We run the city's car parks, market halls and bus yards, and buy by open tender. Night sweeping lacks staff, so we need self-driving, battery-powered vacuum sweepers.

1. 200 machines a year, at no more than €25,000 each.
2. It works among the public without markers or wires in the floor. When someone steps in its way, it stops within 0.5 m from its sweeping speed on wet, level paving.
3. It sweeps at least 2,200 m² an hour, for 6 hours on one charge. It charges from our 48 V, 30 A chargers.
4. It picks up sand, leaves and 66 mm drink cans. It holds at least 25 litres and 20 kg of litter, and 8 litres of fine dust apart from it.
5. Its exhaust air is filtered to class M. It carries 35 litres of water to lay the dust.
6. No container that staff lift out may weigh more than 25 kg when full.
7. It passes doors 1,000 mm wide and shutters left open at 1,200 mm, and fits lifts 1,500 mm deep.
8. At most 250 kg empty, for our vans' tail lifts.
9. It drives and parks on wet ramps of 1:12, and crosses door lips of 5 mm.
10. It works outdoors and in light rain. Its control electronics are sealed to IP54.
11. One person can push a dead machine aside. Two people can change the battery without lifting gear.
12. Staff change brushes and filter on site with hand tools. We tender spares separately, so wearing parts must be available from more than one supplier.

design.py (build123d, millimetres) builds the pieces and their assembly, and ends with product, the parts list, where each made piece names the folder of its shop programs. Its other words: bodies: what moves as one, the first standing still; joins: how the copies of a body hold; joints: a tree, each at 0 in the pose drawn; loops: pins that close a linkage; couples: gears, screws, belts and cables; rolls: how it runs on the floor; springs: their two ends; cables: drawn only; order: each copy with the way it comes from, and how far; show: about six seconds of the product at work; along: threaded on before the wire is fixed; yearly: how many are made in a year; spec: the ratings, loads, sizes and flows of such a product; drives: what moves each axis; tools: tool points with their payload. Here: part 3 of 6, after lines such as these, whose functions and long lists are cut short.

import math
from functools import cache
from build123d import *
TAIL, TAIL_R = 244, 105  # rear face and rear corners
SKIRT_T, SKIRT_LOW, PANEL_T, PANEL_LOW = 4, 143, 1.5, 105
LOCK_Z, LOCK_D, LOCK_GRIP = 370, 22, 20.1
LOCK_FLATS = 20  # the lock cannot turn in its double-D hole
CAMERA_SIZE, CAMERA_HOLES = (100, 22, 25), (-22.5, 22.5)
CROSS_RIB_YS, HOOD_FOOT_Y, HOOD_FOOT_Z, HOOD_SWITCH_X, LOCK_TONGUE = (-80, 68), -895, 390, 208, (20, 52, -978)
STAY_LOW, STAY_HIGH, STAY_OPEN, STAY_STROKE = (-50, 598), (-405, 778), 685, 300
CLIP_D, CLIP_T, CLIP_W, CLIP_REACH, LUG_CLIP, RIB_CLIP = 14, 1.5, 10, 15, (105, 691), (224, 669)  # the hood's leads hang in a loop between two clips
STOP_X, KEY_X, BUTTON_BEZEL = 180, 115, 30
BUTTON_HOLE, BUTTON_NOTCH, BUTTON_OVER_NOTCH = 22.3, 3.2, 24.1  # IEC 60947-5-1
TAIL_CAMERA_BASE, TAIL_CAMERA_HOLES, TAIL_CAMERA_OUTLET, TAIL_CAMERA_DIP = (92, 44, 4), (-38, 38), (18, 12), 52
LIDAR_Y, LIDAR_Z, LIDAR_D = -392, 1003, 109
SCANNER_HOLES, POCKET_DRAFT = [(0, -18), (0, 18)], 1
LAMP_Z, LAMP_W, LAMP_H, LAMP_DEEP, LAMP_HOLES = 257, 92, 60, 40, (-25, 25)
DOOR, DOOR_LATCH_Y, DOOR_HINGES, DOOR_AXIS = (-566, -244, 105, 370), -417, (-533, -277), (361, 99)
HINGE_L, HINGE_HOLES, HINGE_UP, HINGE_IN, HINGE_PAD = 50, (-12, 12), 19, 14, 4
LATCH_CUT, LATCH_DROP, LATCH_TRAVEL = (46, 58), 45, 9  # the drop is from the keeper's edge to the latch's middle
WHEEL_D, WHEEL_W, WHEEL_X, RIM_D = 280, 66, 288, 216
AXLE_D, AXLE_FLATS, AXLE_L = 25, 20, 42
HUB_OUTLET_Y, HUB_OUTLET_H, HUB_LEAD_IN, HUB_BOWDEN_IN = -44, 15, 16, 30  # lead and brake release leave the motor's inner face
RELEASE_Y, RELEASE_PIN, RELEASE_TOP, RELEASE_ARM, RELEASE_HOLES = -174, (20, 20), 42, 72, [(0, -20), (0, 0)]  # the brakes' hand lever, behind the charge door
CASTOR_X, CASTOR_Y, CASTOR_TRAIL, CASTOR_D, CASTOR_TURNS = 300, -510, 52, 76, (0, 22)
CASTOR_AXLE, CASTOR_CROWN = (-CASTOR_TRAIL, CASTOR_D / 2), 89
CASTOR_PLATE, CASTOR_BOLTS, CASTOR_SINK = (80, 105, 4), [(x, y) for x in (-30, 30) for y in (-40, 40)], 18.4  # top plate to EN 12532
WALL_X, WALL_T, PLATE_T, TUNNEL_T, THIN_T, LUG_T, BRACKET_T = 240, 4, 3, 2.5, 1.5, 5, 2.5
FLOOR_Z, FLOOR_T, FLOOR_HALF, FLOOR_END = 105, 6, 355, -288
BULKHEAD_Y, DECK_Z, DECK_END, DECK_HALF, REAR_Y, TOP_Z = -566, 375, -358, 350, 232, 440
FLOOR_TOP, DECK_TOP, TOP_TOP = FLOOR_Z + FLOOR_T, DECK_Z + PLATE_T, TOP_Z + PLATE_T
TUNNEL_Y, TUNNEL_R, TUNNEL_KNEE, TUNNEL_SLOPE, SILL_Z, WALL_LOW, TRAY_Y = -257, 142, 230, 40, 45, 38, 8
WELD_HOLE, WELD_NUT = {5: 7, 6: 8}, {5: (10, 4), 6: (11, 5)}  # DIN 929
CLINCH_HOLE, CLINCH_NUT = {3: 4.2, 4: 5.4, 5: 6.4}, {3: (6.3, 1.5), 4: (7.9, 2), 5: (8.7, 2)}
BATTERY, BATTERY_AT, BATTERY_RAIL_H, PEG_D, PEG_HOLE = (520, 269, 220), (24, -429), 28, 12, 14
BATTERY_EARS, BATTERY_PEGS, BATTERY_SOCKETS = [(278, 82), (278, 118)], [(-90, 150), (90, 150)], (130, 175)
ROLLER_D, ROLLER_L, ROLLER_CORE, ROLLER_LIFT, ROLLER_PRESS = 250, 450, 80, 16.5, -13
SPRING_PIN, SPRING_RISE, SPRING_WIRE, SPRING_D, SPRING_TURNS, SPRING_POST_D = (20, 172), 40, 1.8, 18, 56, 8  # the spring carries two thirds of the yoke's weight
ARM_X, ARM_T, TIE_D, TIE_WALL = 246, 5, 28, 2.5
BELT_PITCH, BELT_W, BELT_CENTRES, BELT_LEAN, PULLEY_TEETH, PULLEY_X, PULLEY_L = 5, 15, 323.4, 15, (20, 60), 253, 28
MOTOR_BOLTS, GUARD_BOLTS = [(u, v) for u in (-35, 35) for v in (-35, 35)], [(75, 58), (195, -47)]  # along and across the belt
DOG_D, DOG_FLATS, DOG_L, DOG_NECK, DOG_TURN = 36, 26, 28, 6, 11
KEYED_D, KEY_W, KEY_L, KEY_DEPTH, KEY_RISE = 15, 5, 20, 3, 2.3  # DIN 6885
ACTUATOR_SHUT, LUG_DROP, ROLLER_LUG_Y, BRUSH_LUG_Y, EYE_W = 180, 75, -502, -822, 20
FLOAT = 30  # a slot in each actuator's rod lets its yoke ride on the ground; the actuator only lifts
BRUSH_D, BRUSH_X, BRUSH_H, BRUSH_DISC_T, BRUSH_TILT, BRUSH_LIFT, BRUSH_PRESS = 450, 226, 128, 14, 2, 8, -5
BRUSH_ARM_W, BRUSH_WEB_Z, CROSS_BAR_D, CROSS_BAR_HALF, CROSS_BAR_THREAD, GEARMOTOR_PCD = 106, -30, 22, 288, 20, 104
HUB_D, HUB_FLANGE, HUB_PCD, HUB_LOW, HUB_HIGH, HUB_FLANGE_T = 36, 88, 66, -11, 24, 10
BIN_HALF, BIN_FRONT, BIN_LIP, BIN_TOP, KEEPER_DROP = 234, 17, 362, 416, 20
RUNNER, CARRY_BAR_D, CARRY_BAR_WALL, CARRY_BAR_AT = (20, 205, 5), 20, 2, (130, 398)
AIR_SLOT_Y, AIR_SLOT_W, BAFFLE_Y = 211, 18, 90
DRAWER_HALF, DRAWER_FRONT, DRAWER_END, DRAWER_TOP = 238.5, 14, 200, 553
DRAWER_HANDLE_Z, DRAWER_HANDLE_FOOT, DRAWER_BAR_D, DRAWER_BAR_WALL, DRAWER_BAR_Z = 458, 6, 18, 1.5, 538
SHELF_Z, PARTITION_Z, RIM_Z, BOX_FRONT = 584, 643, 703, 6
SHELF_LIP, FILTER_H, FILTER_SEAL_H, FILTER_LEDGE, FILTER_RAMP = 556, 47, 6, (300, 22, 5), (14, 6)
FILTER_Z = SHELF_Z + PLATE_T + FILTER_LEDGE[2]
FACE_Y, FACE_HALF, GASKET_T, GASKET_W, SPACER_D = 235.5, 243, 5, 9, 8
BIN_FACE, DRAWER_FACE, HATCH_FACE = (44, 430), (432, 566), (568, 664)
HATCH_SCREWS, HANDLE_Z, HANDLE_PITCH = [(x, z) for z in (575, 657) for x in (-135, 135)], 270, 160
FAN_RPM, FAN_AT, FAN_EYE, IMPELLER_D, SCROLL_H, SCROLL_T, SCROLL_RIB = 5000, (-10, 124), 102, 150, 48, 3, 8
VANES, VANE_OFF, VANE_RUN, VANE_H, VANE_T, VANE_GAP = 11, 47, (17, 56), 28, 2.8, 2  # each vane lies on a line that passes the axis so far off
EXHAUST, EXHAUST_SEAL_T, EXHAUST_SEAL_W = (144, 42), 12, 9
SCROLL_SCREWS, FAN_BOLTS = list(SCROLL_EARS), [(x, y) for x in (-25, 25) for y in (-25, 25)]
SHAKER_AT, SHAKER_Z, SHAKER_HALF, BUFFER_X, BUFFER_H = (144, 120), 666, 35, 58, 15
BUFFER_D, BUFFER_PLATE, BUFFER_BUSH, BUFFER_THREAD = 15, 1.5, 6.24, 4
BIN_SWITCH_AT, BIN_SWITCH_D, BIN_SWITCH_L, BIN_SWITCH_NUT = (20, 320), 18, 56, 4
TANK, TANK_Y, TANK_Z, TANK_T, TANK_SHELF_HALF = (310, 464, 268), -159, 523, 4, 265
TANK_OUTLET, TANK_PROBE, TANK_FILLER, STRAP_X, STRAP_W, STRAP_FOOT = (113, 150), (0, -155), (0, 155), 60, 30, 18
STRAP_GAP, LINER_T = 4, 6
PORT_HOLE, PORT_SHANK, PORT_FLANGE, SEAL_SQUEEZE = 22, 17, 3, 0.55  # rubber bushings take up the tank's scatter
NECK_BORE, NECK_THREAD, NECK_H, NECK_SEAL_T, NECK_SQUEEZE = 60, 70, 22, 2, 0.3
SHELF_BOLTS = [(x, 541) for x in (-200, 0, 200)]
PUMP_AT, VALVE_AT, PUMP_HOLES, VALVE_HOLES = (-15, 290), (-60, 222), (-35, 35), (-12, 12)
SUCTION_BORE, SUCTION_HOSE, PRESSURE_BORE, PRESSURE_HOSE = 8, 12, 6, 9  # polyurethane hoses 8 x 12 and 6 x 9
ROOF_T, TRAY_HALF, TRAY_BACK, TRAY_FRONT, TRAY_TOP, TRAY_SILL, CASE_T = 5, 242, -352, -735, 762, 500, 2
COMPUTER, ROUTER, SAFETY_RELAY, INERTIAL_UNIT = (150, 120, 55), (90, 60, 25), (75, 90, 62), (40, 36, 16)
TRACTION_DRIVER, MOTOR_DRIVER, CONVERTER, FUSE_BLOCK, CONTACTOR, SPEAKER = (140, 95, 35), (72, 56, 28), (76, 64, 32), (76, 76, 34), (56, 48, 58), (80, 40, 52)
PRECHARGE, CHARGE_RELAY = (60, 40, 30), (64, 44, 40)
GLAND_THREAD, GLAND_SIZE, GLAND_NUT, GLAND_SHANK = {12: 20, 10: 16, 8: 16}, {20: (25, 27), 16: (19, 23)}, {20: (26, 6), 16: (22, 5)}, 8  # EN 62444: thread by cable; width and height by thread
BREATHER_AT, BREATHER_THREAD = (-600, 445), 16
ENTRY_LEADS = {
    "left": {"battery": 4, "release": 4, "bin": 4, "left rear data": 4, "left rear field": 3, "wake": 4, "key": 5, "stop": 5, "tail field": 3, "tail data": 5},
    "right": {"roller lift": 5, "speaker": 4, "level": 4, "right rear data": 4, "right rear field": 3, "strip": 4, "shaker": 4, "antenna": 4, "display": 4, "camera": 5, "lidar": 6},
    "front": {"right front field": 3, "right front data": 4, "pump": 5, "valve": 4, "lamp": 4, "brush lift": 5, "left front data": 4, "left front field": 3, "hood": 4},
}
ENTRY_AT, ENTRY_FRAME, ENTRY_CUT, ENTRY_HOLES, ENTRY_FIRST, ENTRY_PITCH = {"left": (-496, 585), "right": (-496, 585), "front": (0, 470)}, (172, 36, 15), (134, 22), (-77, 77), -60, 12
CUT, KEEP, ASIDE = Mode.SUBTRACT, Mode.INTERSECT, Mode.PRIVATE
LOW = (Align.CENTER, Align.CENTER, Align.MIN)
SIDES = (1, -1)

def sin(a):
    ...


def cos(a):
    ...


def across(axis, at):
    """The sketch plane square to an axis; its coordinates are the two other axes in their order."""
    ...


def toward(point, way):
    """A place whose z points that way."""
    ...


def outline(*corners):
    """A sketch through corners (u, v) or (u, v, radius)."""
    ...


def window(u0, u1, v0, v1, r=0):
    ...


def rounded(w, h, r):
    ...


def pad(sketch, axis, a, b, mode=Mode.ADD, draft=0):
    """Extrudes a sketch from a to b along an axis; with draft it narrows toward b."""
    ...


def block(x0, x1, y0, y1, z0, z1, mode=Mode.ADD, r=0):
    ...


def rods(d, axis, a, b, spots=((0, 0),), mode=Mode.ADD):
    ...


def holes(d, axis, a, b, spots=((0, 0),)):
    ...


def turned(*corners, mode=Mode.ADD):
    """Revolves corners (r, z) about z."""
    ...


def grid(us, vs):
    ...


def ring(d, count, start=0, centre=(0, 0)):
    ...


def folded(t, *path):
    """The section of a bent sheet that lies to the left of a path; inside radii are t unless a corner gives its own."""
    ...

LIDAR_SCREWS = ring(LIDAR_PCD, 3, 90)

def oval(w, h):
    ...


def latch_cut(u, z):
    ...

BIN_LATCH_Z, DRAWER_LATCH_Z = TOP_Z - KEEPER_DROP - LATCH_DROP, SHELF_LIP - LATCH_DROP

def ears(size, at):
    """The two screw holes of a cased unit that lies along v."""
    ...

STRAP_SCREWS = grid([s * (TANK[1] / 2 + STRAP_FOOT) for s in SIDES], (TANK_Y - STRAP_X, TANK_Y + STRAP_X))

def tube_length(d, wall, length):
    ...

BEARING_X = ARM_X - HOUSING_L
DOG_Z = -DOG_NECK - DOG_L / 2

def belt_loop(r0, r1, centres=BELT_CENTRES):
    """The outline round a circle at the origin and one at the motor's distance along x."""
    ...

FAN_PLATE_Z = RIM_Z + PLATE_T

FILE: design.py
def make_exhaust_seal():
    """A foam frame inside the tail rail; the hood shuts it on the fan's mouth and on the edge of the fan plate."""
    x, y = EXHAUST[0] / 2, EXHAUST[1] / 2
    with BuildPart() as seal:
        block(-x - EXHAUST_SEAL_W, x + EXHAUST_SEAL_W, -y - 6, y + EXHAUST_SEAL_W, -EXHAUST_SEAL_T, 0, r=3)
        block(-x, x, -y, y, -EXHAUST_SEAL_T, 0, CUT, r=2)
    return seal.part


IMPELLER_T, IMPELLER_HUB = 3, 18
IMPELLER_TOP = VANE_GAP + VANE_H + IMPELLER_T
FAN_SHOULDER = SCROLL_H + SCROLL_T - IMPELLER_TOP
FAN_SHAFT_END = FAN_SHOULDER + IMPELLER_HUB - 0.5


def make_fan_impeller():
    """Backward-leaning vanes under a back plate, on a D-bore; z = 0 is the fan plate."""
    r, under = IMPELLER_D / 2, IMPELLER_TOP - IMPELLER_T
    with BuildPart() as impeller:
        turned((0, IMPELLER_TOP - IMPELLER_HUB), (7, IMPELLER_TOP - IMPELLER_HUB), (7.3, under, 1), (r, under), (r - 0.1, IMPELLER_TOP), (0, IMPELLER_TOP))
        for k in range(VANES):
            pad(Rot(0, 0, 360 / VANES * k) * window(VANE_OFF - VANE_T / 2, VANE_OFF + VANE_T / 2, *VANE_RUN), "z", under, VANE_GAP, draft=0.6)
        with BuildSketch():
            Circle(4.05)
            with Locations((5.05, 0)):
                Rectangle(4, 9, mode=CUT)
        extrude(amount=IMPELLER_TOP, mode=CUT)
    return impeller.part


def make_shaker_bracket():
    """Two rubber mounts press it on the filter's middle rib."""
    top, reach = FAN_PLATE_Z - BUFFER_H - BRACKET_T - PARTITION_Z, BUFFER_X + 10
    out = SHAKER_HALF + BRACKET_T
    with BuildPart() as bracket:
        pad(folded(BRACKET_T, (-reach, top), (-out, top), (-out, 0), (out, 0), (out, top), (reach, top)), "y", -22, 22)
        holes(13.3, "x", -out, 0, [(0, SHAKER_Z - PARTITION_Z)])
        holes(3.4, "x", -out, 0, grid((-12.5, 12.5), [SHAKER_Z - PARTITION_Z]))  # 540 motor face
        holes(4.5, "z", top, top + BRACKET_T, grid((BUFFER_X, -BUFFER_X), [0]))
    return bracket.part


ECCENTRIC_D, ECCENTRIC_L, ECCENTRIC_THROW = 26, 10, 8  # 33 N at 3000 rpm


def make_eccentric():
    with BuildPart() as weight:
        rods(ECCENTRIC_D, "z", 0, ECCENTRIC_L)
        holes(3.2, "z", 0, ECCENTRIC_L, [(ECCENTRIC_THROW, 0)])
        holes(3, "x", ECCENTRIC_THROW - 2, ECCENTRIC_D, [(0, ECCENTRIC_L / 2)])
        holes(2.5, "x", ECCENTRIC_THROW - 3.5, ECCENTRIC_D, [(0, ECCENTRIC_L / 2)])
    return weight.part


BIN_Z, HANDLE_SCREWS = SILL_Z + TUNNEL_T + RUNNER[2], [(s * HANDLE_PITCH / 2, HANDLE_Z) for s in SIDES]


def trough(half, front, low, top):
    with BuildPart() as body:
        pad(folded(THIN_T, (-half, top), (-half, low), (half, low), (half, top)), "y", front + THIN_T, FACE_Y)
    return body.part


def end_plate(half, front, low, top, r=2 * THIN_T):
    with BuildPart() as plate:
        pad(window(-half, half, low, top, r), "y", front, front + THIN_T)
    return plate.part


def face_plate(low, top):
    return pad(window(-FACE_HALF, FACE_HALF, low, top, 4), "y", FACE_Y, FACE_Y + THIN_T)


def make_bin_body():
    """31 litres up to the lip of its front, which leaves a throat of 75 mm for cans and bottles."""
    with BuildPart() as body:
        add(trough(BIN_HALF, BIN_FRONT, BIN_Z, BIN_TOP))
        holes(CARRY_BAR_D + 0.3, "x", -BIN_HALF, BIN_HALF, [CARRY_BAR_AT])
    return body.part


def make_carry_bar():
    """Lies over the full bin's centre of mass, and ties its sides."""
    return tube_length(CARRY_BAR_D, CARRY_BAR_WALL, 2 * BIN_HALF)


def make_bin_front():
    return end_plate(BIN_HALF, BIN_FRONT, BIN_Z, BIN_LIP)


def make_bin_face():
    with BuildPart() as face:
        face_plate(*BIN_FACE)
        pad(latch_cut(0, BIN_LATCH_Z), "y", FACE_Y, TAIL, CUT)
        holes(5.5, "y", FACE_Y, TAIL, HANDLE_SCREWS)
    return face.part


def make_handle_plate():
    """Spreads a full bin's weight behind the face."""
    with BuildPart() as plate:
        pad(Pos(0, HANDLE_Z) * window(-HANDLE_PITCH / 2 - 25, HANDLE_PITCH / 2 + 25, -30, 30, 8), "y", FACE_Y - PLATE_T, FACE_Y)
        holes(6, "y", 0, FACE_Y, HANDLE_SCREWS)
    return plate.part


def make_dust_box_body():
    """9.5 litres, under the filter; the air rises through the opening behind its end wall."""
    with BuildPart() as body:
        add(trough(DRAWER_HALF, DRAWER_FRONT, TOP_TOP, DRAWER_TOP))
        block(10 - DRAWER_HALF, DRAWER_HALF - 10, AIR_SLOT_Y - AIR_SLOT_W / 2, AIR_SLOT_Y + AIR_SLOT_W / 2 + 2, TOP_TOP, TOP_TOP + THIN_T, CUT, r=3)
    return body.part


def make_dust_box_end():
    with BuildPart() as end:
        add(end_plate(DRAWER_HALF - THIN_T, DRAWER_END, TOP_TOP + THIN_T, DRAWER_TOP, 2))
        holes(DRAWER_BAR_D + 0.3, "y", DRAWER_END, DRAWER_END + THIN_T, [(0, DRAWER_BAR_Z)])
    return end.part


def make_dust_box_front():
    with BuildPart() as front:
        add(end_plate(DRAWER_HALF, DRAWER_FRONT, TOP_TOP, DRAWER_TOP))
        holes(DRAWER_BAR_D + 0.3, "y", DRAWER_FRONT, DRAWER_FRONT + THIN_T, [(0, DRAWER_BAR_Z)])
    return front.part


DRAWER_BAR_L, DRAWER_SCREWS = DRAWER_END + THIN_T - DRAWER_FRONT, [(s * HANDLE_PITCH / 2, DRAWER_HANDLE_Z) for s in SIDES]


def make_dust_box_bar():
    """The full box hangs level from it."""
    return tube_length(DRAWER_BAR_D, DRAWER_BAR_WALL, DRAWER_BAR_L)


def make_dust_box_face():
    with BuildPart() as face:
        face_plate(*DRAWER_FACE)
        pad(latch_cut(0, DRAWER_LATCH_Z), "y", FACE_Y, TAIL, CUT)
        holes(WELD_HOLE[5], "y", FACE_Y, TAIL, DRAWER_SCREWS)
    return face.part


def make_filter_hatch():
    with BuildPart() as hatch:
        face_plate(*HATCH_FACE)
        holes(5.8, "y", FACE_Y, TAIL, HATCH_SCREWS)
    return hatch.part


def lip_seal(low, top):
    """A thin lip round a face plate. It stands 5 high when free, and is drawn bent over as it lies when shut."""
    def frame(inset):
        return window(inset - FACE_HALF, FACE_HALF - inset, low + inset, top - inset, 5 - inset)

    wall, wide, tip = 0.7, 4, REAR_Y - 0.2
    with BuildPart() as seal:
        pad(frame(0.3), "y", tip, FACE_Y)
        pad(frame(0), "y", tip + wall, FACE_Y - wall, CUT)
        pad(frame(0.3 + wide - wall), "y", tip, FACE_Y)
        pad(frame(0.3 + wide), "y", tip, FACE_Y, CUT)
    return seal.part


def make_bin_gasket():
    return lip_seal(*BIN_FACE)


def make_dust_box_gasket():
    return lip_seal(*DRAWER_FACE)


def make_hatch_gasket():
    """A frame of soft foam, squeezed by 30% when the hatch is screwed home."""
    low, top = HATCH_FACE
    with BuildPart() as frame:
        pad(window(-FACE_HALF, FACE_HALF, low, top, 4), "y", FACE_Y - GASKET_T, FACE_Y)
        pad(window(GASKET_W - FACE_HALF, FACE_HALF - GASKET_W, low + 2 * GASKET_W, top - 2 * GASKET_W, 1), "y", 0, FACE_Y, CUT)
        holes(SPACER_D, "y", 0, FACE_Y, HATCH_SCREWS)
    return frame.part


# ---------------------------------------------------------------- water tank
TANK_R, TANK_EDGE_R, TANK_LAND_H = 30, 20, 18


def make_tank_shelf():
    """Bridges the roller's yoke from the electronics tray to the filter box. What is spilt at filling drains through it onto the tunnel."""
    rear, under = BOX_FRONT - THIN_T, TANK_Z - PLATE_T
    with BuildPart() as shelf:
        pad(folded(PLATE_T, (TRAY_BACK, TANK_Z + 30), (TRAY_BACK, under), (rear, under), (rear, TANK_Z + 30)), "x", -TANK_SHELF_HALF, TANK_SHELF_HALF)
        holes(50, "z", under, TANK_Z, [(TANK_OUTLET[1], TANK_Y - k * TANK_OUTLET[0]) for k in (1, 0, -1)])
        holes(WELD_HOLE[5], "z", under, TANK_Z, STRAP_SCREWS)
        holes(WELD_HOLE[5], "y", TRAY_BACK, TRAY_BACK + PLATE_T, SHELF_BOLTS)
        holes(6.6, "y", rear - PLATE_T, rear, SHELF_BOLTS)
    return shelf.part


@cache
def tank_body(inset):
    """About the middle of its underside."""
    x, y, top = TANK[0] / 2 - inset, TANK[1] / 2 - inset, TANK[2] - inset
    with BuildPart() as body:
        pad(window(-y, y, inset, top, TANK_R - inset), "x", -x, x)
        fillet([e for f in body.faces().filter_by(Axis.X) for e in f.edges()], TANK_EDGE_R - inset)
        land = STRAP_X - STRAP_W / 2 - 0.5 - inset  # it lies between the straps, which are set against it in their wide holes
        block(-land, land, inset - 90, 90 - inset, top - 1, top + TANK_LAND_H, r=TANK_EDGE_R - inset)
        fillet(body.edges().group_by(Axis.Z)[-1], 7 - inset)
        fillet(max(body.faces(), key=lambda f: len(f.inner_wires())).inner_wires()[0].edges(), 1 + inset)
    return body.part


def make_water_tank():
    """35 litres; it is filled with the hood open."""
    with BuildPart() as tank:
        add(tank_body(0))
        add(tank_body(TANK_T), mode=CUT)
        holes(PORT_HOLE, "z", -1, 10, [TANK_OUTLET])
        for d, spot in ((PORT_HOLE, TANK_PROBE), (NECK_BORE, TANK_FILLER)):
            holes(d, "z", TANK[2] - 10, TANK[2] + 1, [spot])
    return tank.part


def over_tank(gap, low):
    """The way of a strap over the tank, at a distance from it."""
    y, top = TANK[1] / 2 + gap, TANK[2] + gap
    return (-y, low), (-y, top, TANK_R + gap), (y, top, TANK_R + gap), (y, low)


def make_tank_strap():
    foot = TANK[1] / 2 + STRAP_FOOT + 11
    with BuildPart() as strap:
        pad(folded(THIN_T, (-foot, 0), *over_tank(STRAP_GAP, 0), (foot, 0)), "x", -STRAP_W / 2, STRAP_W / 2)
        holes(6.6, "z", 0, THIN_T, grid([0], [s * (TANK[1] / 2 + STRAP_FOOT) for s in SIDES]))
    return strap.part


def make_strap_liner():
    """Foam tape under a strap, squeezed by a third."""
    with BuildPart() as liner:
        pad(folded(LINER_T, *over_tank(STRAP_GAP - LINER_T, 150)), "x", -STRAP_W / 2, STRAP_W / 2)
    return liner.part


# ---------------------------------------------------------------- bought: running gear
def make_hub_motor_stator():
    """Axle, winding, planet carrier and brake; z points outward from the tyre's inner side."""
    with BuildPart() as stator:
        turned((0, -AXLE_L - 1.5), (AXLE_D / 2 - 1, -AXLE_L - 1.5), (AXLE_D / 2, -AXLE_L - 0.5), (AXLE_D / 2, 0), (55, 0), (55, 8), (88, 8), (88, 50), (AXLE_D / 2, 50), (AXLE_D / 2, 58), (0, 58))
        for s in SIDES:
            block(-AXLE_D, AXLE_D, s * AXLE_FLATS / 2, s * AXLE_D, -AXLE_L - 2, -2, CUT)
        block(HUB_OUTLET_Y - 7, HUB_OUTLET_Y + 7, -HUB_OUTLET_H, HUB_OUTLET_H, -HUB_BOWDEN_IN - 4, 0, r=3)  # the lead's outlet and the brake's release cam
    return stator.part

def make_hub_motor_rotor():
    r = RIM_D / 2
    with BuildPart() as rotor:
        turned((55.3, 2), (r, 2), (r, WHEEL_W - 4), (r - 5, WHEEL_W - 4), (r - 7, WHEEL_W - 1), (r - 22, WHEEL_W - 1), (r - 25, WHEEL_W + 1.5), (0, WHEEL_W + 1.5), (0, 58.2), (12.55, 58.2), (12.55, 51), (88.6, 51), (88.6, 7.8), (55.3, 7.8))
        rods(7, "z", WHEEL_W - 1, WHEEL_W + 1, ring(RIM_D - 28, 12, 15))  # cover screws
    return rotor.part


def make_release_base():
    """Holds the lever's pin; the head above it holds the switch and the stops of two Bowden cables. z = 0 is its foot."""
    y, z = RELEASE_PIN
    with BuildPart() as base:
        block(-14, 14, -30, RELEASE_TOP, 0, 7, r=3)
        block(-14, 14, y - 12, RELEASE_TOP, 0, z + 8, r=3)
        block(-7, 7, y - 12, y + 8.1, 7, z + 8, CUT)
        rods(6, "x", -14, 14, [RELEASE_PIN])
        holes(4, "z", 0, 7, RELEASE_HOLES)
    return base.part


def make_release_lever():
    """Swung out through the open door and past centre, it holds both brakes off; the door then cannot be shut."""
    y, z = RELEASE_PIN
    with BuildPart() as lever:
        rods(16, "x", -6.9, 6.9, [RELEASE_PIN])
        pad(outline((y, z), (y, z + 8), (y - RELEASE_ARM, z + 8, 2), (y - RELEASE_ARM, z + 3, 2)), "x", -6.9, 6.9)
        holes(6.1, "x", -7, 7, [RELEASE_PIN])
    return lever.part


def make_tyre():
    r, lugs = WHEEL_D / 2, 44
    with BuildPart() as tyre:
        turned((RIM_D / 2, 2), (r - 20, 0), (r, 1, 12), (r, WHEEL_W - 1, 12), (r - 20, WHEEL_W), (RIM_D / 2, WHEEL_W - 4))
        for z in (22, WHEEL_W - 22):
            turned((r - 4, z - 1.5), (r + 1, z - 1.5), (r + 1, z + 1.5), (r - 4, z + 1.5), mode=CUT)
        for z, slant, start in ((10, 25, 4), (WHEEL_W / 2, -25, 0), (WHEEL_W - 10, 25, 4)):
            with Locations((0, 0, z)):
                with PolarLocations(r, lugs, start):
                    Box(7, 4, 24, rotation=(slant, 0, 0), mode=CUT)
    return tyre.part


def hexagon(flats, axis, a, b, spots=((0, 0),), mode=Mode.ADD):
    with BuildSketch() as shape:
        with Locations(*spots):
            RegularPolygon(flats / 2, 6, major_radius=False)
    return pad(shape.sketch, axis, a, b, mode)


def make_castor_head():
    w, long, t = CASTOR_PLATE
    with BuildPart() as head:
        rods(66, "z", CASTOR_CROWN + 0.05, FLOOR_Z - t)
        block(-w / 2, w / 2, -long / 2, long / 2, FLOOR_Z - t, FLOOR_Z, r=8)
        holes(9, "z", FLOOR_Z - t, FLOOR_Z, CASTOR_BOLTS)
        holes(20.1, "z", CASTOR_CROWN, FLOOR_Z - 2)
    return head.part


def make_castor_fork():
    """Fork, sprung rocker and spring block, drawn as they stand under load."""
    y, z = CASTOR_AXLE
    with BuildPart() as fork:
        pad(outline((-48, CASTOR_CROWN), (52, CASTOR_CROWN), (52, 68, 4), (40, 62, 4), (40, 26, 10), (-20, 30, 4)), "x", -30, 30)
        pad(outline((y - 22, z - 8, 12), (y + 12, z - 16, 12), (16, 50), (0, 78), (y + 14, 70)), "x", -27, 27)
        block(-23, 23, -100, 100, 0, CASTOR_CROWN - 4, CUT)
        rods(40, "z", 34, CASTOR_CROWN - 2, [(0, 48)])
        hexagon(17, "z", 27, 34, [(0, 48)])
        rods(20, "z", CASTOR_CROWN, FLOOR_Z - 2.5)
        rods(12, "x", -30, 30, [CASTOR_AXLE, (2, 56)])
        for s in SIDES:
            hexagon(17, "x", s * 27, s * 33, [CASTOR_AXLE])
            hexagon(15, "x", s * 30, s * 35, [(2, 56)])
            hexagon(11, "x", s * 30, s * 34, [(-14, 77)])
    return fork.part


def make_castor_wheel():
    with BuildPart() as wheel:
        turned((6.05, -22.8), (12, -22.8), (12, -17), (25, -17), (26, -21), (30, -21), (30, 21), (26, 21), (25, 17), (12, 17), (12, 22.8), (6.05, 22.8))
    return wheel.part


def make_castor_tyre():
    with BuildPart() as tyre:
        turned((30, -21), (CASTOR_D / 2, -21, 6), (CASTOR_D / 2, 21, 6), (30, 21))
    return tyre.part


# ---------------------------------------------------------------- bought: brushes and their drives
def make_side_brush():
    """A moulded disc with a cone of tufts that part toward their tips; z = 0 at the tips."""
    low, tip, root, tufts = BRUSH_H - BRUSH_DISC_T, BRUSH_D / 2, 102, 132
    with BuildPart() as brush:
        for r, z in ((tip, 0), (root, low)):
            with BuildSketch(across("z", z)):
                Polygon(*[p for pair in zip(ring(2 * r, tufts), ring(1.8 * r, tufts, 180 / tufts)) for p in pair], align=None)
        loft(ruled=True)
        turned((0, 0), (tip - 9, 0), (58, low), (0, low), mode=CUT)
        turned((HUB_D / 2 + 0.15, low), (104, low), (100, BRUSH_H), (HUB_D / 2 + 0.15, BRUSH_H))
        holes(9, "z", low, BRUSH_H, ring(HUB_PCD, 3))
    return brush.part


def make_main_roller():
    """A plastic core with six chevron rows of tufts; a slot in each end takes a spindle's dog."""
    half, r, steps = ROLLER_L / 2, ROLLER_D / 2, 18
    pitch = ROLLER_L / steps
    with BuildPart() as roller:
        rods(ROLLER_CORE, "z", -half, half)
        tufts = [Pos(0, 0, 1 - half + k * pitch) * Rot(0, 0, 30 + 60 * row + 4 * min(k, steps - 1 - k)) for k in range(steps) for row in range(6)]
        tuft = pad(outline((36, -3), (r - 0.4, -9), (r, 0), (r - 0.4, 9), (36, 3)), "z", 0, pitch - 2, ASIDE)
        with Locations(*tufts):
            add(tuft)
        for s in SIDES:
            pad(Pos(20, 0) * window(-20 - DOG_D / 2, 30, -DOG_FLATS / 2 - 0.15, DOG_FLATS / 2 + 0.15), "z", s * (BEARING_X - DOG_NECK - DOG_L - 1), s * half, CUT)
            holes(7, "x", -ROLLER_CORE, 0, [(0, s * (BEARING_X + DOG_Z))])
            holes(12, "x", -ROLLER_CORE, -ROLLER_SEAT, [(0, s * (BEARING_X + DOG_Z))])
    return roller.part


ROLLER_SEAT = 32


def motor_body(side, length, pilot, bolts, bolt_d, shaft_d):
    """A flanged motor behind z = 0, with its shaft toward +z."""
    with BuildPart() as body:
        block(-side / 2, side / 2, -side / 2, side / 2, -12, 0, r=8)
        turned((0, -length), (side / 2 - 2, -length, 5), (side / 2 - 2, 14 - length), (side / 2 - 4, 14 - length), (side / 2 - 4, -0.45 * length), (side / 2 - 1, -0.45 * length), (side / 2 - 1, 0), (0, 0))
        rods(pilot, "z", 0, 2)
        holes(shaft_d + 0.1, "z", -30.1, 2)
        holes(bolt_d, "z", -12, 0, bolts)
    return body.part


def keyed_shaft(root_d, shoulder, d, end, key_z):
    with BuildPart() as shaft:
        turned((0, -30), (root_d / 2, -30), (root_d / 2, shoulder), (d / 2 - 0.01, shoulder), (d / 2 - 0.01, end - 0.5), (d / 2 - 0.5, end), (0, end))
        pad(Pos(0, key_z) * Rot(0, 0, 90) * oval(KEY_L, KEY_W), "y", d / 2 - KEY_DEPTH, d, CUT)
    return shaft.part


ROLLER_MOTOR_L, GEARMOTOR_L, FAN_MOTOR_L, MOTOR_SHAFT_D, GEARMOTOR_KEY_Z = 125, 118, 66, 14, 22
MOTOR_SEAT = PULLEY_X - ARM_X


def make_roller_motor():
    return motor_body(86, ROLLER_MOTOR_L, 40, MOTOR_BOLTS, 6, 17)


def make_roller_motor_shaft():
    return keyed_shaft(17, MOTOR_SEAT, MOTOR_SHAFT_D, MOTOR_SEAT + PULLEY_L, MOTOR_SEAT + PULLEY_L / 2)


def make_brush_gearmotor():
    return motor_body(90, GEARMOTOR_L, 40, ring(GEARMOTOR_PCD, 4, 45), 6, 20)


def make_gearmotor_shaft():
    with BuildPart() as shaft:
        add(keyed_shaft(20, 6, KEYED_D, 40, GEARMOTOR_KEY_Z))
        holes(6, "z", 24, 40)
    return shaft.part


def make_fan_motor():
    return motor_body(62, FAN_MOTOR_L, 30, FAN_BOLTS, 4, 12)


def make_fan_motor_shaft():
    with BuildPart() as shaft:
        turned((0, -30), (6, -30), (6, FAN_SHOULDER), (4, FAN_SHOULDER), (4, FAN_SHAFT_END), (0, FAN_SHAFT_END))
        block(3, 5, -5, 5, FAN_SHOULDER, FAN_SHAFT_END, CUT)
        holes(4, "z", FAN_SHAFT_END - 12, FAN_SHAFT_END)
    return shaft.part


def make_shaker_motor():
    with BuildPart() as motor:
        turned((0, -50), (18, -50, 2), (18, 0), (6.5, 0), (6.5, 4), (1.65, 4), (1.65, -20.1), (0, -20.1))
        holes(3, "z", -6, 0, grid((-12.5, 12.5), [0]))
    return motor.part


def make_shaker_shaft():
    with BuildPart() as shaft:
        rods(3.17, "z", -20, 16)
    return shaft.part


def tip_radius(teeth):
    return teeth * BELT_PITCH / (2 * math.pi) - 0.57  # HTD 5M


def pulley(teeth, bore, hub):
    r = tip_radius(teeth)
    with BuildPart() as wheel:
        turned((bore / 2, 0), (hub / 2, 0), (hub / 2, 8), (r + 2.3, 8), (r + 2.3, 9.5), (r, 9.5), (r, 26.5), (r + 2.3, 26.5), (r + 2.3, PULLEY_L), (bore / 2, PULLEY_L))
        holes(3.2, "z", 9.5, 26.5, ring(2 * r - 1.1, teeth, 180 / teeth))
        block(-KEY_W / 2, KEY_W / 2, 0, bore / 2 + KEY_RISE, 0, PULLEY_L, CUT)
        holes(5, "y", -hub, 0, [(0, 4)])
    return wheel.part


def make_motor_pulley():
    return pulley(PULLEY_TEETH[0], MOTOR_SHAFT_D, 28)


def make_roller_pulley():
    return pulley(PULLEY_TEETH[1], KEYED_D, 40)


def make_timing_belt():
    small, large = map(tip_radius, PULLEY_TEETH)
    with BuildPart() as belt:  # without its teeth
        pad(belt_loop(large + 1.74, small + 1.74), "z", -BELT_W / 2, BELT_W / 2)
        pad(belt_loop(large, small), "z", -BELT_W, BELT_W, CUT)
    return belt.part


def make_actuator_housing():
    """The rear pin lies along y at the origin; the rod points to +z and the motor lies at -x."""
    half = EYE_W / 2 - 0.1
    with BuildPart() as housing:
        pad(Pos(-17, 0) * oval(66, 32), "z", 17, 45)
        pad(outline((-10, -10, 9), (10, -10, 9), (10, 17), (-10, 17)), "y", -half, half)
        rods(28, "z", 45, ACTUATOR_SHUT - 20)
        rods(30, "z", 45, 105, [(-34, 0)])
        holes(18.2, "z", 44.9, ACTUATOR_SHUT)
        holes(8.1, "y", -EYE_W, EYE_W)
    return housing.part


def make_actuator_rod():
    """Its origin is the inner end of its slotted eye."""
    half = EYE_W / 2 - 0.1
    with BuildPart() as rod:
        rods(18, "z", 45 - ACTUATOR_SHUT, -10)
        pad(outline((-9.5, -12), (9.5, -12), (9.5, FLOAT + 10, 9), (-9.5, FLOAT + 10, 9)), "y", -half, half)
        pad(Pos(0, FLOAT / 2) * Rot(0, 0, 90) * oval(FLOAT + 8.1, 8.1), "y", -EYE_W, EYE_W, CUT)
    return rod.part


def make_balance_spring(span):
    """As it is stretched between two posts that lie along y, at the origin and at z = span."""
    r = (SPRING_D - SPRING_WIRE) / 2
    eye = r - (SPRING_POST_D + SPRING_WIRE) / 2
    start = eye + r + SPRING_WIRE
    with BuildPart() as spring:
        with BuildLine() as wire:
            pitch = (span - 2 * start) / SPRING_TURNS
            coils = [Helix(pitch, pitch, r, center=(0, 0, start + k * pitch)) for k in range(SPRING_TURNS)]
            for end, centre, way in ((0, eye, -1), (1, span - eye, 1)):
                hook = ThreePointArc((-r, 0, centre), (0, 0, centre + way * r), (r, 0, centre))
                Spline(coils[-end] @ end, hook @ 0, tangents=[(coils[-end] % end) * way, hook % 0], tangent_scalars=(1.5, 1.5))
        path = wire.wires()[0]
        with BuildSketch(Plane(path @ 0, z_dir=path % 0)):
            Circle(SPRING_WIRE / 2)
        sweep(path=path)
    return spring.part


def stay_eye():
    half = EYE_W / 2 - 0.1
    rods(17, "y", -half, half)
    holes(8.1, "y", -EYE_W, EYE_W)


def make_gas_spring_tube():
    """Its eye lies along y at the origin, and its rod leaves toward +z."""
    end, gland = STAY_OPEN - STAY_STROKE - 20, STAY_STROKE + 34
    with BuildPart() as tube:
        turned((0, 6), (5, 6), (5, 16), (9, 16, 3), (9, end), (4.05, end), (4.05, gland), (7.5, gland), (7.5, 22), (0, 22))
        stay_eye()
    return tube.part


def make_gas_spring_rod():
    piston = 24 - STAY_OPEN + STAY_STROKE
    with BuildPart() as rod:
        rods(8, "z", piston, -6)
        rods(14.9, "z", piston, piston + 10)
        stay_eye()
    return rod.part


def make_hood_buffer():
    """Buttoned into the deck, which lies under z = 0."""
    top = HOOD_FOOT_Z - DECK_TOP
    with BuildPart() as buffer:
        turned((0, -8), (4, -8), (6, -PLATE_T), (5, -PLATE_T), (5, 0), (15, 0), (14, top), (8, top), (8, top + PLATE_T), (3, top + 13), (0, top + 13))
    return buffer.part


FILTER_Y, FILTER_HALF = (BOX_FRONT + REAR_Y) / 2, (WALL_X - 1, (REAR_Y - BOX_FRONT) / 2)


def make_pleated_filter():
    """1.2 square metres of pleats in a polyurethane frame; the shaker presses 1 mm into the pad on its middle rib."""
    x, y = FILTER_HALF
    with BuildPart() as panel:
        block(-x, x, -y, y, 0, FILTER_H, r=6)
        with BuildSketch():
            with GridLocations(12, 102, 36, 2):
                Rectangle(9, 86)  # every second pleat
        extrude(amount=FILTER_H, mode=CUT)
        block(SHAKER_AT[0] - 30, SHAKER_AT[0] + 30, -7, 7, FILTER_H, PARTITION_Z - FILTER_Z + 1)
        chamfer(panel.edges().group_by(Axis.Z)[-1], 3)
        for s in SIDES:
            pad(outline((s * y, 0), (s * (y - FILTER_RAMP[0]), 0), (s * y, FILTER_RAMP[1])), "x", -x, x, CUT)
        pad(outline((y, 42), (y + 2.5, 42), (y + 2.5, 14), (y + 1.5, 14), (y + 1.5, 38), (y, 38)), "x", -20, 20)  # pull tab, folded down
    return panel.part


def make_filter_seal():
    """The foam bead on the filter's clean side, squeezed by a third."""
    x, y = FILTER_HALF
    with BuildPart() as bead:
        block(7 - x, x - 7, 7 - y, y - 7, 0, FILTER_SEAL_H, r=12)
        block(17 - x, x - 17, 17 - y, y - 17, 0, FILTER_SEAL_H, CUT, r=2)
    return bead.part


def make_mount_lower_plate():
    """A steel plate with a closed bush that is buried in the rubber."""
    with BuildPart() as plate:
        rods(BUFFER_D - 0.6, "z", 0, BUFFER_PLATE)
        rods(BUFFER_BUSH, "z", 0, BUFFER_THREAD + 1)
        holes(4, "z", 0, BUFFER_THREAD)
    return plate.part


def make_mount_rubber():
    with BuildPart() as rubber:
        rods(BUFFER_D, "z", BUFFER_PLATE, BUFFER_H - BUFFER_PLATE)
        with Locations((0, 0, 0), (0, 0, BUFFER_H)):
            Cylinder(BUFFER_BUSH / 2 + 0.02, 2 * BUFFER_THREAD + 2.04, mode=CUT)
    return rubber.part


def make_mount_upper_plate():
    with BuildPart() as plate:
        with Locations(Location((0, 0, BUFFER_H), (180, 0, 0))):
            add(make_mount_lower_plate())
    return plate.part


# ---------------------------------------------------------------- bought: electrics and water
def make_battery():
    x, y, h = BATTERY[0] / 2, BATTERY[1] / 2, BATTERY[2]
    with BuildPart() as battery:
        block(-x, x, -y, y, 0, h, r=6)
        block(x - 6, x + 32, 60, y, 0, 4, r=5)
        holes(11, "z", 0, 4, BATTERY_EARS)
        rods(PEG_D, "x", -x - 8, -x, BATTERY_PEGS)
        with Locations(*[toward((-x - 8, *spot), (-1, 0, 0)) for spot in BATTERY_PEGS]):
            Cone(PEG_D / 2, 2, 10, align=LOW)
        block(x, x + 48, -63, 12, *BATTERY_SOCKETS, r=3)  # power, charge and CAN sockets
        pad(folded(8, (x, 50), (x + 32, 50), (x + 32, -50), (x, -50)), "z", 75, 91)
    return battery.part


def cased_unit(size, fins=True):
    """A case on a base plate with two ears; its terminals stand in a row across the top."""
    long, wide, high = size
    with BuildPart() as unit:
        block(-wide / 2, wide / 2, -long / 2 - 13, long / 2 + 13, 0, 2, r=3)
        block(-wide / 2, wide / 2, -long / 2, long / 2, 2, high - 6)
        if fins:
            with Locations((0, 0, high - 6)):
                with GridLocations(7, 0, int(wide / 7) - 1, 1):
                    Box(4, long, 10, mode=CUT)
        block(2 - wide / 2, wide / 2 - 2, -10, 10, 2, high)
        holes(4.5, "z", 0, 2, ears(size, (0, 0)))
    return unit.part


def make_navigation_computer():
    return cased_unit(COMPUTER)


def make_router():
    return cased_unit(ROUTER, False)


def make_safety_relay():
    return cased_unit(SAFETY_RELAY, False)


def make_inertial_unit():
    return cased_unit(INERTIAL_UNIT, False)


def make_traction_driver():
    return cased_unit(TRACTION_DRIVER)


def make_motor_driver():
    return cased_unit(MOTOR_DRIVER)


def make_converter():
    return cased_unit(CONVERTER)


def make_fuse_block():
    return cased_unit(FUSE_BLOCK, False)


def make_contactor():
    return cased_unit(CONTACTOR, False)


def make_precharge_unit():
    return cased_unit(PRECHARGE)


def make_charge_relay():
    return cased_unit(CHARGE_RELAY, False)


def make_antenna():
    with BuildPart() as antenna:
        turned((0, 0), (27, 0), (26, 10, 4), (0, 10))
    return antenna.part


def make_speaker():
    with BuildPart() as speaker:
        add(cased_unit(SPEAKER, False))
        pad(Pos(0, 24) * oval(66, 34), "x", -SPEAKER[1] / 2, 4 - SPEAKER[1] / 2, CUT)
    return speaker.part


def button_lug():
    """Fits the notch of a 22 mm panel hole, IEC 60947-5-1."""
    block(0.1 - BUTTON_NOTCH / 2, BUTTON_NOTCH / 2 - 0.1, 0, BUTTON_OVER_NOTCH - BUTTON_HOLE / 2 - 0.25, -2.5, 0)


def make_stop_button():
    r = BUTTON_BEZEL / 2
    with BuildPart() as button:
        turned((0, -13), (11, -13), (11, 0), (r, 0), (r, 11), (9, 11), (9, 20), (20, 20), (20, 39, 9), (0, 39))
        button_lug()
    return button.part


def make_key_switch():
    with BuildPart() as switch:
        turned((0, -13), (11, -13), (11, 0), (BUTTON_BEZEL / 2, 0), (BUTTON_BEZEL / 2, 9, 2), (0, 9))
        button_lug()
        pad(outline((-5, 9), (5, 9), (11, 18), (11, 36, 6), (-11, 36, 6), (-11, 18)), "x", -1.5, 1.5)
    return switch.part


def make_contact_block():
    with BuildPart() as contacts:
        rods(29, "z", -12, 0)
        block(-15, 15, -15, 15, -42, -12, r=2)
        holes(22, "z", -11, 0)
    return contacts.part


def make_bin_switch():
    """Senses the front edge of the litter bin, or the hood's foot; z = 0 is its face."""
    with BuildPart() as switch:
        rods(BIN_SWITCH_D, "z", 0, BIN_SWITCH_L - 16)
        rods(BIN_SWITCH_D - 2, "z", 0, BIN_SWITCH_L)
    return switch.part


SOCKET_SHELL = 46


def make_charge_socket():
    """Its three female contacts lie deep in the insulator; the cable enters its back shell from the side."""
    with BuildPart() as socket:
        turned((0, -SOCKET_SHELL), (11, -SOCKET_SHELL, 3), (11, -22), (12, -22), (12, 0), (18, 0), (18, 3), (14, 3), (14, 16), (11, 16), (11, 2), (9.5, 2), (9.5, 15), (0, 15))
        holes(3.8, "z", 2, 15, ring(11, 3))
    return socket.part


def make_water_pump():
    """z = 0 is its foot."""
    with BuildPart() as pump:
        block(-45, 45, -22, 22, 0, 8, r=4)
        rods(44, "x", -60, 15, [(0, 29)])
        block(15, 50, -26, 26, 4, 56, r=5)
        rods(PRESSURE_BORE, "y", 0, 36, [(32, 16)])
        rods(SUCTION_BORE, "x", 50, 64, [(0, 30)])
        holes(4, "z", 0, 7, grid(PUMP_HOLES, [0]))
    return pump.part


def make_water_valve():
    with BuildPart() as valve:
        block(-20, 20, -13, 13, 0, 28, r=3)
        rods(26, "z", 28, 58)
        rods(PRESSURE_BORE, "x", 0, 34, [(0, 16)])
        rods(PRESSURE_BORE, "x", -34, 0, grid((-6, 6), [16]))
        holes(4, "z", 0, 7, grid(VALVE_HOLES, [0]))
    return valve.part


def make_mist_nozzle():
    with BuildPart() as nozzle:
        turned((0, -14), (4, -14), (6, -6), (5, 0), (5, 10), (3, 10), (3, 20), (0, 20))
        hexagon(14, "z", -6, 0)
        holes(1, "z", -14, 20)
    return nozzle.part


def make_tank_bushing():
    """z = 0 is the outside of the tank."""
    bore, r = PORT_SHANK / 2 - SEAL_SQUEEZE, PORT_HOLE / 2
    with BuildPart() as bushing:
        turned((bore, PORT_FLANGE), (r + 4, PORT_FLANGE), (r + 4, 0), (r, 0), (r, -TANK_T), (r + 1, -TANK_T), (r - 0.5, -TANK_T - 2), (bore, -TANK_T - 2))
    return bushing.part


def make_filler_neck():
    """Spin-welded into the tank, whose outside is z = 0."""
    r, bore = NECK_BORE / 2, NECK_BORE / 2 - 3
    with BuildPart() as neck:
        turned((bore, -TANK_T), (r, -TANK_T), (r, 0), (41, 0), (41, 4), (NECK_THREAD / 2, 4), (NECK_THREAD / 2, NECK_H), (bore + 3, NECK_H), (bore, 4))
    return neck.part


def make_neck_seal():
    return tube_length(NECK_THREAD - 0.5, 5, NECK_SEAL_T)


def make_filler_cap():
    """Its seal lies under z = 0."""
    with BuildPart() as cap:
        turned((0, 0), (NECK_THREAD / 2, 0), (NECK_THREAD / 2, -17), (40, -17), (40, 3, 2), (0, 3))
        holes(8, "z", -17, 3, ring(84, 16))
        holes(1.5, "z", 0, 3)  # vent
    return cap.part


PORT_GRIP = PORT_FLANGE + TANK_T + 2
PORT_BARB = [(7.5, -PORT_GRIP - 4), (PORT_SHANK / 2 + 0.5, -PORT_GRIP), (PORT_SHANK / 2, -PORT_GRIP), (PORT_SHANK / 2, 0)]


def make_outlet_strainer():
    with BuildPart() as strainer:
        turned((3, -PORT_GRIP - 4), *PORT_BARB, (16, 0), (16, 40, 4), (4, 40), (4, 52), (3, 52))
    return strainer.part


def make_level_sensor():
    with BuildPart() as sensor:
        turned((0, -250), (5, -250), (5, -PORT_GRIP - 4), *PORT_BARB, (15, 0), (15, 10), (0, 10))
    return sensor.part


def make_grommet():
    """The sheet lies under z = 0."""
    with BuildPart() as grommet:
        turned((7.5, 2, 0.4), (12.5, 2, 0.8), (12.5, 0, 0.8), (10, 0), (10, -PLATE_T), (12.5, -PLATE_T, 0.8), (12.5, -PLATE_T - 2, 0.8), (7.5, -PLATE_T - 2, 0.4))
    return grommet.part


def make_blind_grommet():
    """Its pierced skin closes round the shaker's lead."""
    with BuildPart() as grommet:
        add(make_grommet())
        turned((2, 1), (8, 1), (8, 2), (2, 2))
    return grommet.part


def make_gland(d):
    """Drawn tightened on a cable of diameter d; the wall lies under z = 0."""
    thread = GLAND_THREAD[d]
    flats, high = GLAND_SIZE[thread]
    with BuildPart() as gland:
        turned((0, -GLAND_SHANK), (thread / 2, -GLAND_SHANK), (thread / 2, 0), (flats / 2 - 0.5, 0), (flats / 2 - 0.5, high, 3), (0, high))
        for low, top in ((1, 6), (8, high - 8)):
            hexagon(flats, "z", low, top)
        holes(d, "z", -GLAND_SHANK, high)
    return gland.part


def make_breather():
    with BuildPart() as plug:
        turned((0, -GLAND_SHANK), (BREATHER_THREAD / 2, -GLAND_SHANK), (BREATHER_THREAD / 2, 0), (9.5, 0), (9.5, 9, 2), (0, 9))
        hexagon(20, "z", 1, 6)
    return plug.part


def entry_ways(wall):
    """Where each lead lies along its entry frame, seen from outside."""
    return {name: (ENTRY_FIRST + k * ENTRY_PITCH) * (-1 if wall == "left" else 1) for k, name in enumerate(ENTRY_LEADS[wall])}


def make_entry_frame(wall):
    """It splits, so that leads go in with their plugs on; a slit rubber insert seals and grips each."""
    long, wide, high = ENTRY_FRAME
    with BuildPart() as frame:
        pad(rounded(long, wide, 5), "z", 0, high)
        holes(4.5, "z", 0, high, grid(ENTRY_HOLES, [0]))
        for name, u in entry_ways(wall).items():
            holes(ENTRY_LEADS[wall][name], "z", 0, high, [(u, 0)])
    return frame.part


CLIP_EYE = (CLIP_REACH, CLIP_D / 2 + CLIP_T)


def make_harness_clip():
    """Its origin is its screw hole; the leads run along y."""
    with BuildPart() as clip:
        pad(window(-5, CLIP_REACH, 0, 2 * CLIP_T), "y", -CLIP_W / 2, CLIP_W / 2)
        rods(CLIP_D + 2 * CLIP_T, "y", -CLIP_W / 2, CLIP_W / 2, [CLIP_EYE])
        holes(CLIP_D, "y", -CLIP_W, CLIP_W, [CLIP_EYE])
        holes(3.4, "z", 0, 2 * CLIP_T)
    return clip.part


# ---------------------------------------------------------------- bought: sensors, lamp and door fittings
LIDAR_BASE_H, LIDAR_WINDOW_H, SCANNER_H = 26, 52, 25


def make_lidar_base():
    with BuildPart() as base:
        rods(LIDAR_D, "z", 0, LIDAR_BASE_H)
        holes(4, "z", 0, 9, LIDAR_SCREWS)
    return base.part


def make_lidar_window():
    with BuildPart() as optics:
        rods(LIDAR_D - 1, "z", 0, LIDAR_WINDOW_H)
    return optics.part


def make_lidar_lid():
    with BuildPart() as lid:
        turned((0, 0), (LIDAR_D / 2, 0), (LIDAR_D / 2, 5, 3), (0, 7))
    return lid.part


def make_scanner_body():
    with BuildPart() as body:
        turned((0, -SCANNER_H), (27, -SCANNER_H, 2), (27, 0), (0, 0))
        holes(3, "z", -6, 0, SCANNER_HOLES)
    return body.part


def make_scanner_window():
    with BuildPart() as optics:
        turned((0, -27), (23, -27, 7), (25.5, 0), (0, 0))
    return optics.part


def make_depth_camera():
    w, h, deep = CAMERA_SIZE
    with BuildPart() as camera:
        pad(oval(w, h), "z", 0, deep)
        holes(9, "z", deep - 1, deep, grid((-34, -14, 12, 34), [0]))
        holes(3, "z", 0, 6, grid(CAMERA_HOLES, [0]))
    return camera.part


def make_tail_camera():
    """Its window looks down and back, from the tail's foot to 3 m behind it, over the wedge that the rear scanners cannot see. z = 0 is its foot."""
    w, h, t = TAIL_CAMERA_BASE
    outlet, reach = TAIL_CAMERA_OUTLET
    sill, half = Vector(2 - h / 2, t + 2), 19
    slope = Vector(cos(TAIL_CAMERA_DIP), sin(TAIL_CAMERA_DIP)) * half
    middle, brow = sill + slope, sill + slope * 2
    with BuildPart() as camera:
        pad(rounded(w, h, 5), "z", 0, t)
        pad(outline((sill.X, 0), (-sill.X, 0), (-sill.X, 24, 5), (brow.X, brow.Y, 2), (sill.X, sill.Y)), "x", -30, 30)
        rods(outlet, "z", -reach, 0)
        glass = Plane(Pos(0, middle.X, middle.Y) * Rot(TAIL_CAMERA_DIP, 0, 0))
        extrude(glass * rounded(52, 26, 4), -1, mode=CUT)
        holes(5.5, "z", 0, t, grid(TAIL_CAMERA_HOLES, [0]))
    return camera.part


def make_hood_lock_body():
    with BuildPart() as body:
        turned((7.55, -20), (LOCK_D / 2, -20), (LOCK_D / 2, 0), (14, 0), (13, 2), (9, 2), (7.55, 0.5))
        for s in SIDES:
            block(s * LOCK_FLATS / 2, s * LOCK_D, -LOCK_D, LOCK_D, -20, 0, CUT)
    return body.part


def make_hood_lock_barrel():
    with BuildPart() as barrel:
        rods(15, "z", -LOCK_GRIP, 0.5)
        block(-1.2, 1.2, -4.5, 4.5, -12, 1, CUT)
        block(-4, 4, -4, 4, -LOCK_GRIP - 2.7, -LOCK_GRIP)
        holes(4, "z", -LOCK_GRIP - 3, -13)
    return barrel.part


def make_hood_lock_cam():
    """Sits on the barrel's square, and hooks under the deck's tongue."""
    with BuildPart() as cam:
        block(-10, 46, -7.6, 7.6, -PLATE_T, 0, r=5)
        block(-4.05, 4.05, -4.05, 4.05, -PLATE_T, 0, CUT)
    return cam.part


def make_headlamp():
    deep = LAMP_DEEP - 6
    with BuildPart() as lamp:
        pad(oval(LAMP_W, LAMP_H), "z", 0, deep)
        with Locations(*[(x, 0, deep - 16) for x in (-18, 18)]):
            Cone(7, 25, 16, align=LOW, mode=CUT)
            Cylinder(3, 6, align=LOW)
        holes(8, "z", deep - 6, deep, grid([0], (-21, 21)))  # the reflector's two screws
        rods(5, "z", deep - 6, deep - 4, grid([0], (-21, 21)))
        holes(4, "z", 0, 8, grid(LAMP_HOLES, [0]))
    return lamp.part


def make_headlamp_lens():
    with BuildPart() as lens:
        pad(oval(LAMP_W, LAMP_H), "z", 0, 3)
        fillet(lens.edges().group_by(Axis.Z)[-1], 2)
        pad(oval(LAMP_W - 9, LAMP_H - 9), "z", 2, 3, CUT)
    return lens.part


def latch_cup(half, low, top):
    """A flush slam latch; z = 0 is the door's front. Its two barbs snap behind the sheet."""
    x, y = LATCH_CUT[0] / 2 - 0.2, LATCH_CUT[1] / 2 - 0.2
    with BuildPart() as cup:
        block(-half, half, low, top, 0, 2.5, r=5)
        block(-x, x, -y, y, -15, 0, r=2)
        for s in SIDES:
            pad(outline((s * x, -1.6), (s * (x + 0.95), -1.6), (s * x, -6)), "y", -8, 8)
        block(-21, 21, -26, 26, -15, 3, CUT, r=2)
        block(-8.2, 8.2, 0, y, -15, -1.5, CUT)
    return cup.part


def make_latch_cup():
    return latch_cup(28, -35, 35)


def make_door_latch_cup():
    return latch_cup(39, -50, 41)


def latch_slide(reach):
    tip = LATCH_DROP + 6
    with BuildPart() as slide:
        block(-20.8, 20.8, LATCH_TRAVEL - 26, 26, -15.1, 0.5, r=2)
        block(-16, 16, -10, 21, -11, 1, CUT, r=2)  # finger recess
        block(-22, 22, -28, 28, -16.6, -15.1)
        pad(outline((24, -reach), (tip, -reach), (tip, -reach - 0.8), (tip - 7, -reach - 5), (24, -reach - 5)), "x", -8, 8)
    return slide.part


def make_door_latch_slide():
    return latch_slide(PANEL_T + 0.2)


def make_bin_latch_slide():
    return latch_slide(FACE_Y + THIN_T - REAR_Y + PLATE_T + 0.05)


def make_hinge_sill_leaf():
    """The pin lies along y."""
    half, top = HINGE_L / 2, FLOOR_Z - DOOR_AXIS[1]
    with BuildPart() as leaf:
        block(-HINGE_IN - 6, -6.5, -half, half, top - 2.5, top)
        for s in SIDES:
            rods(9, "y", s * 10.2, s * half)
            pad(outline((-9, top - 1), (-6.5, top - 1), (0, 0), (-2, -3), (-9, top - 2.5)), "y", s * 10.2, s * half)
        rods(4, "y", -half, half)
        holes(4.5, "z", 0, top, grid([-HINGE_IN], HINGE_HOLES))
    return leaf.part


def make_hinge_door_leaf():
    with BuildPart() as leaf:
        block(-PANEL_T - 2.5, -PANEL_T, -HINGE_L / 2, HINGE_L / 2, 5.5, HINGE_UP + 8)
        block(-PANEL_T - HINGE_PAD, -PANEL_T, -HINGE_L / 2, HINGE_L / 2, HINGE_UP - 5, HINGE_UP + 8)
        block(-PANEL_T - 2.5, -PANEL_T, -10, 10, 0, 6)
        rods(9, "y", -10, 10)
        holes(4.1, "y", -10, 10)
        holes(4, "x", -PANEL_T - HINGE_PAD, 0, grid(HINGE_HOLES, [HINGE_UP]))
    return leaf.part


def make_barrel_hinge_pin():
    with BuildPart() as half:
        for s in SIDES:
            rods(6, "y", s * 8.1, s * 19)
            block(-3, 0, s * 8.1, s * 19, -5, 0)
        rods(3, "y", -19, 19)
    return half.part


def make_barrel_hinge_sleeve():
    with BuildPart() as half:
        rods(6, "y", -8, 8)
        block(-3, 0, -8, 8, 0, 5)
        holes(3.1, "y", -8, 8)
    return half.part


def make_bin_handle():
    x = HANDLE_PITCH / 2 - 6
    with BuildPart() as handle:
        pad(folded(12, (-x, 0), (-x, 28), (x, 28), (x, 0)), "y", -9, 9)
        holes(5, "z", 0, 14, grid((-x - 6, x + 6), [0]))
    return handle.part


def make_dust_box_handle():
    """Its feet are screwed on from the front."""
    x = HANDLE_PITCH / 2
    with BuildPart() as handle:
        pad(folded(10, (22 - x, 0), (22 - x, 30), (x - 22, 30), (x - 22, 0)), "y", -9, 9)
        for s in SIDES:
            block(s * (x - 18), s * (x + 10), -9, 9, 0, DRAWER_HANDLE_FOOT, r=4)
        holes(5.5, "z", 0, DRAWER_HANDLE_FOOT, grid((-x, x), [0]))
    return handle.part


# ---------------------------------------------------------------- standard parts
BUTTON_HEADS = {3: (5.7, 1.65, 2), 4: (7.6, 2.2, 2.5), 5: (9.5, 2.75, 3), 6: (10.5, 3.3, 4), 8: (14, 4.4, 5)}  # ISO 7380: across, high, key
SUNK_HEAD = 2.24  # ISO 10642, in diameters


@cache
def make_button_screw(d, length):
    wide, high, key = BUTTON_HEADS[d]
    with BuildPart() as screw:
        turned((0, -length), (d / 2 - 0.4, -length), (d / 2, 0.4 - length), (d / 2, 0), (wide / 2, 0), (wide / 2, 0.15 * high), (0.42 * wide, 0.6 * high), (0.25 * wide, high), (0, high))
        hexagon(key, "z", 0.4 * high, high, mode=CUT)
    return screw.part


def make_sunk_screw(d, length):
    rim = SUNK_HEAD * d / 2
    with BuildPart() as screw:
        turned((0, -length), (0.4 * d, -length), (d / 2, 0.1 * d - length), (d / 2, d / 2 - rim), (rim, 0), (0, 0))
        hexagon(BUTTON_HEADS[d][2], "z", -0.4 * d, 0, mode=CUT)
    return screw.part

@cache
def make_shoulder_screw(d, thread, length, head, high):
    """ISO 7379 with a shoulder 20 long, which ends at z = 0."""
    with BuildPart() as screw:
        turned((0, -length), (thread / 2, -length), (thread / 2, 0), (d / 2 - 0.02, 0), (d / 2 - 0.02, 20), (head / 2, 20), (head / 2, 20 + high), (0, 20 + high))
        hexagon(d / 2, "z", 22, 20 + high, mode=CUT)
    return screw.part


@cache
def make_nut(d, flats, high, collar=0):
    with BuildPart() as nut:
        hexagon(flats, "z", 0, high)
        if collar:
            rods(0.9 * flats, "z", high, high + collar)
        holes(d, "z", 0, high + collar)
    return nut.part


@cache
def make_ring(bore, outside, high):
    return tube_length(outside, (outside - bore) / 2, high)


def make_clinch_nut(d):
    shank, (wide, high) = CLINCH_HOLE[d] / 2, CLINCH_NUT[d]
    with BuildPart() as nut:
        turned((d / 2, -0.9), (shank, -0.9), (shank, 0), (wide / 2, 0), (wide / 2, high), (d / 2, high))
    return nut.part


def make_weld_nut(d):
    flats, high = WELD_NUT[d]
    with BuildPart() as nut:
        hexagon(flats, "z", 0, high)
        rods(WELD_HOLE[d] - 0.2, "z", -0.6, 0)
        holes(d, "z", -0.6, high)
    return nut.part


def make_pivot_bush():
    with BuildPart() as bush:
        turned((6.02, -14), (6.6, -14), (7.04, -13), (7.04, 0), (10, 0), (10, 1), (6.02, 1))
    return bush.part


def make_key():
    with BuildPart() as key:
        pad(oval(KEY_L, KEY_W), "z", 0, KEY_W)
    return key.part


def make_set_screw(d, length):
    with BuildPart() as screw:
        turned((0, -length), (0.35 * d, -length), (d / 2, 0.15 * d - length), (d / 2, 0), (0, 0))
        hexagon(d / 2, "z", -0.4 * length, 0, mode=CUT)
    return screw.part


# ---------------------------------------------------------------- places
UP, DOWN, LEFT, RIGHT, FRONT, BACK = (0, 0, 1), (0, 0, -1), (1, 0, 0), (-1, 0, 0), (0, -1, 0), (0, 1, 0)
HOME, OVER = Pos(0, 0, 0), Rot(180, 0, 0)


def facing(way, level, spots):
    """Places on the face at `level` that looks `way`; spots are the two other coordinates."""
    k = [abs(w) for w in way].index(1)
    return [toward((*spot[:k], level, *spot[k:]), way) for spot in spots]


def outward(x, spots, way=1):
    return [place for s in SIDES for place in facing((s * way, 0, 0), s * x, spots)]


def upright(point, way):
    """A place on a wall: z looks `way` and y is up."""
    return Plane(point, x_dir=Vector(UP).cross(Vector(way)), z_dir=way).location
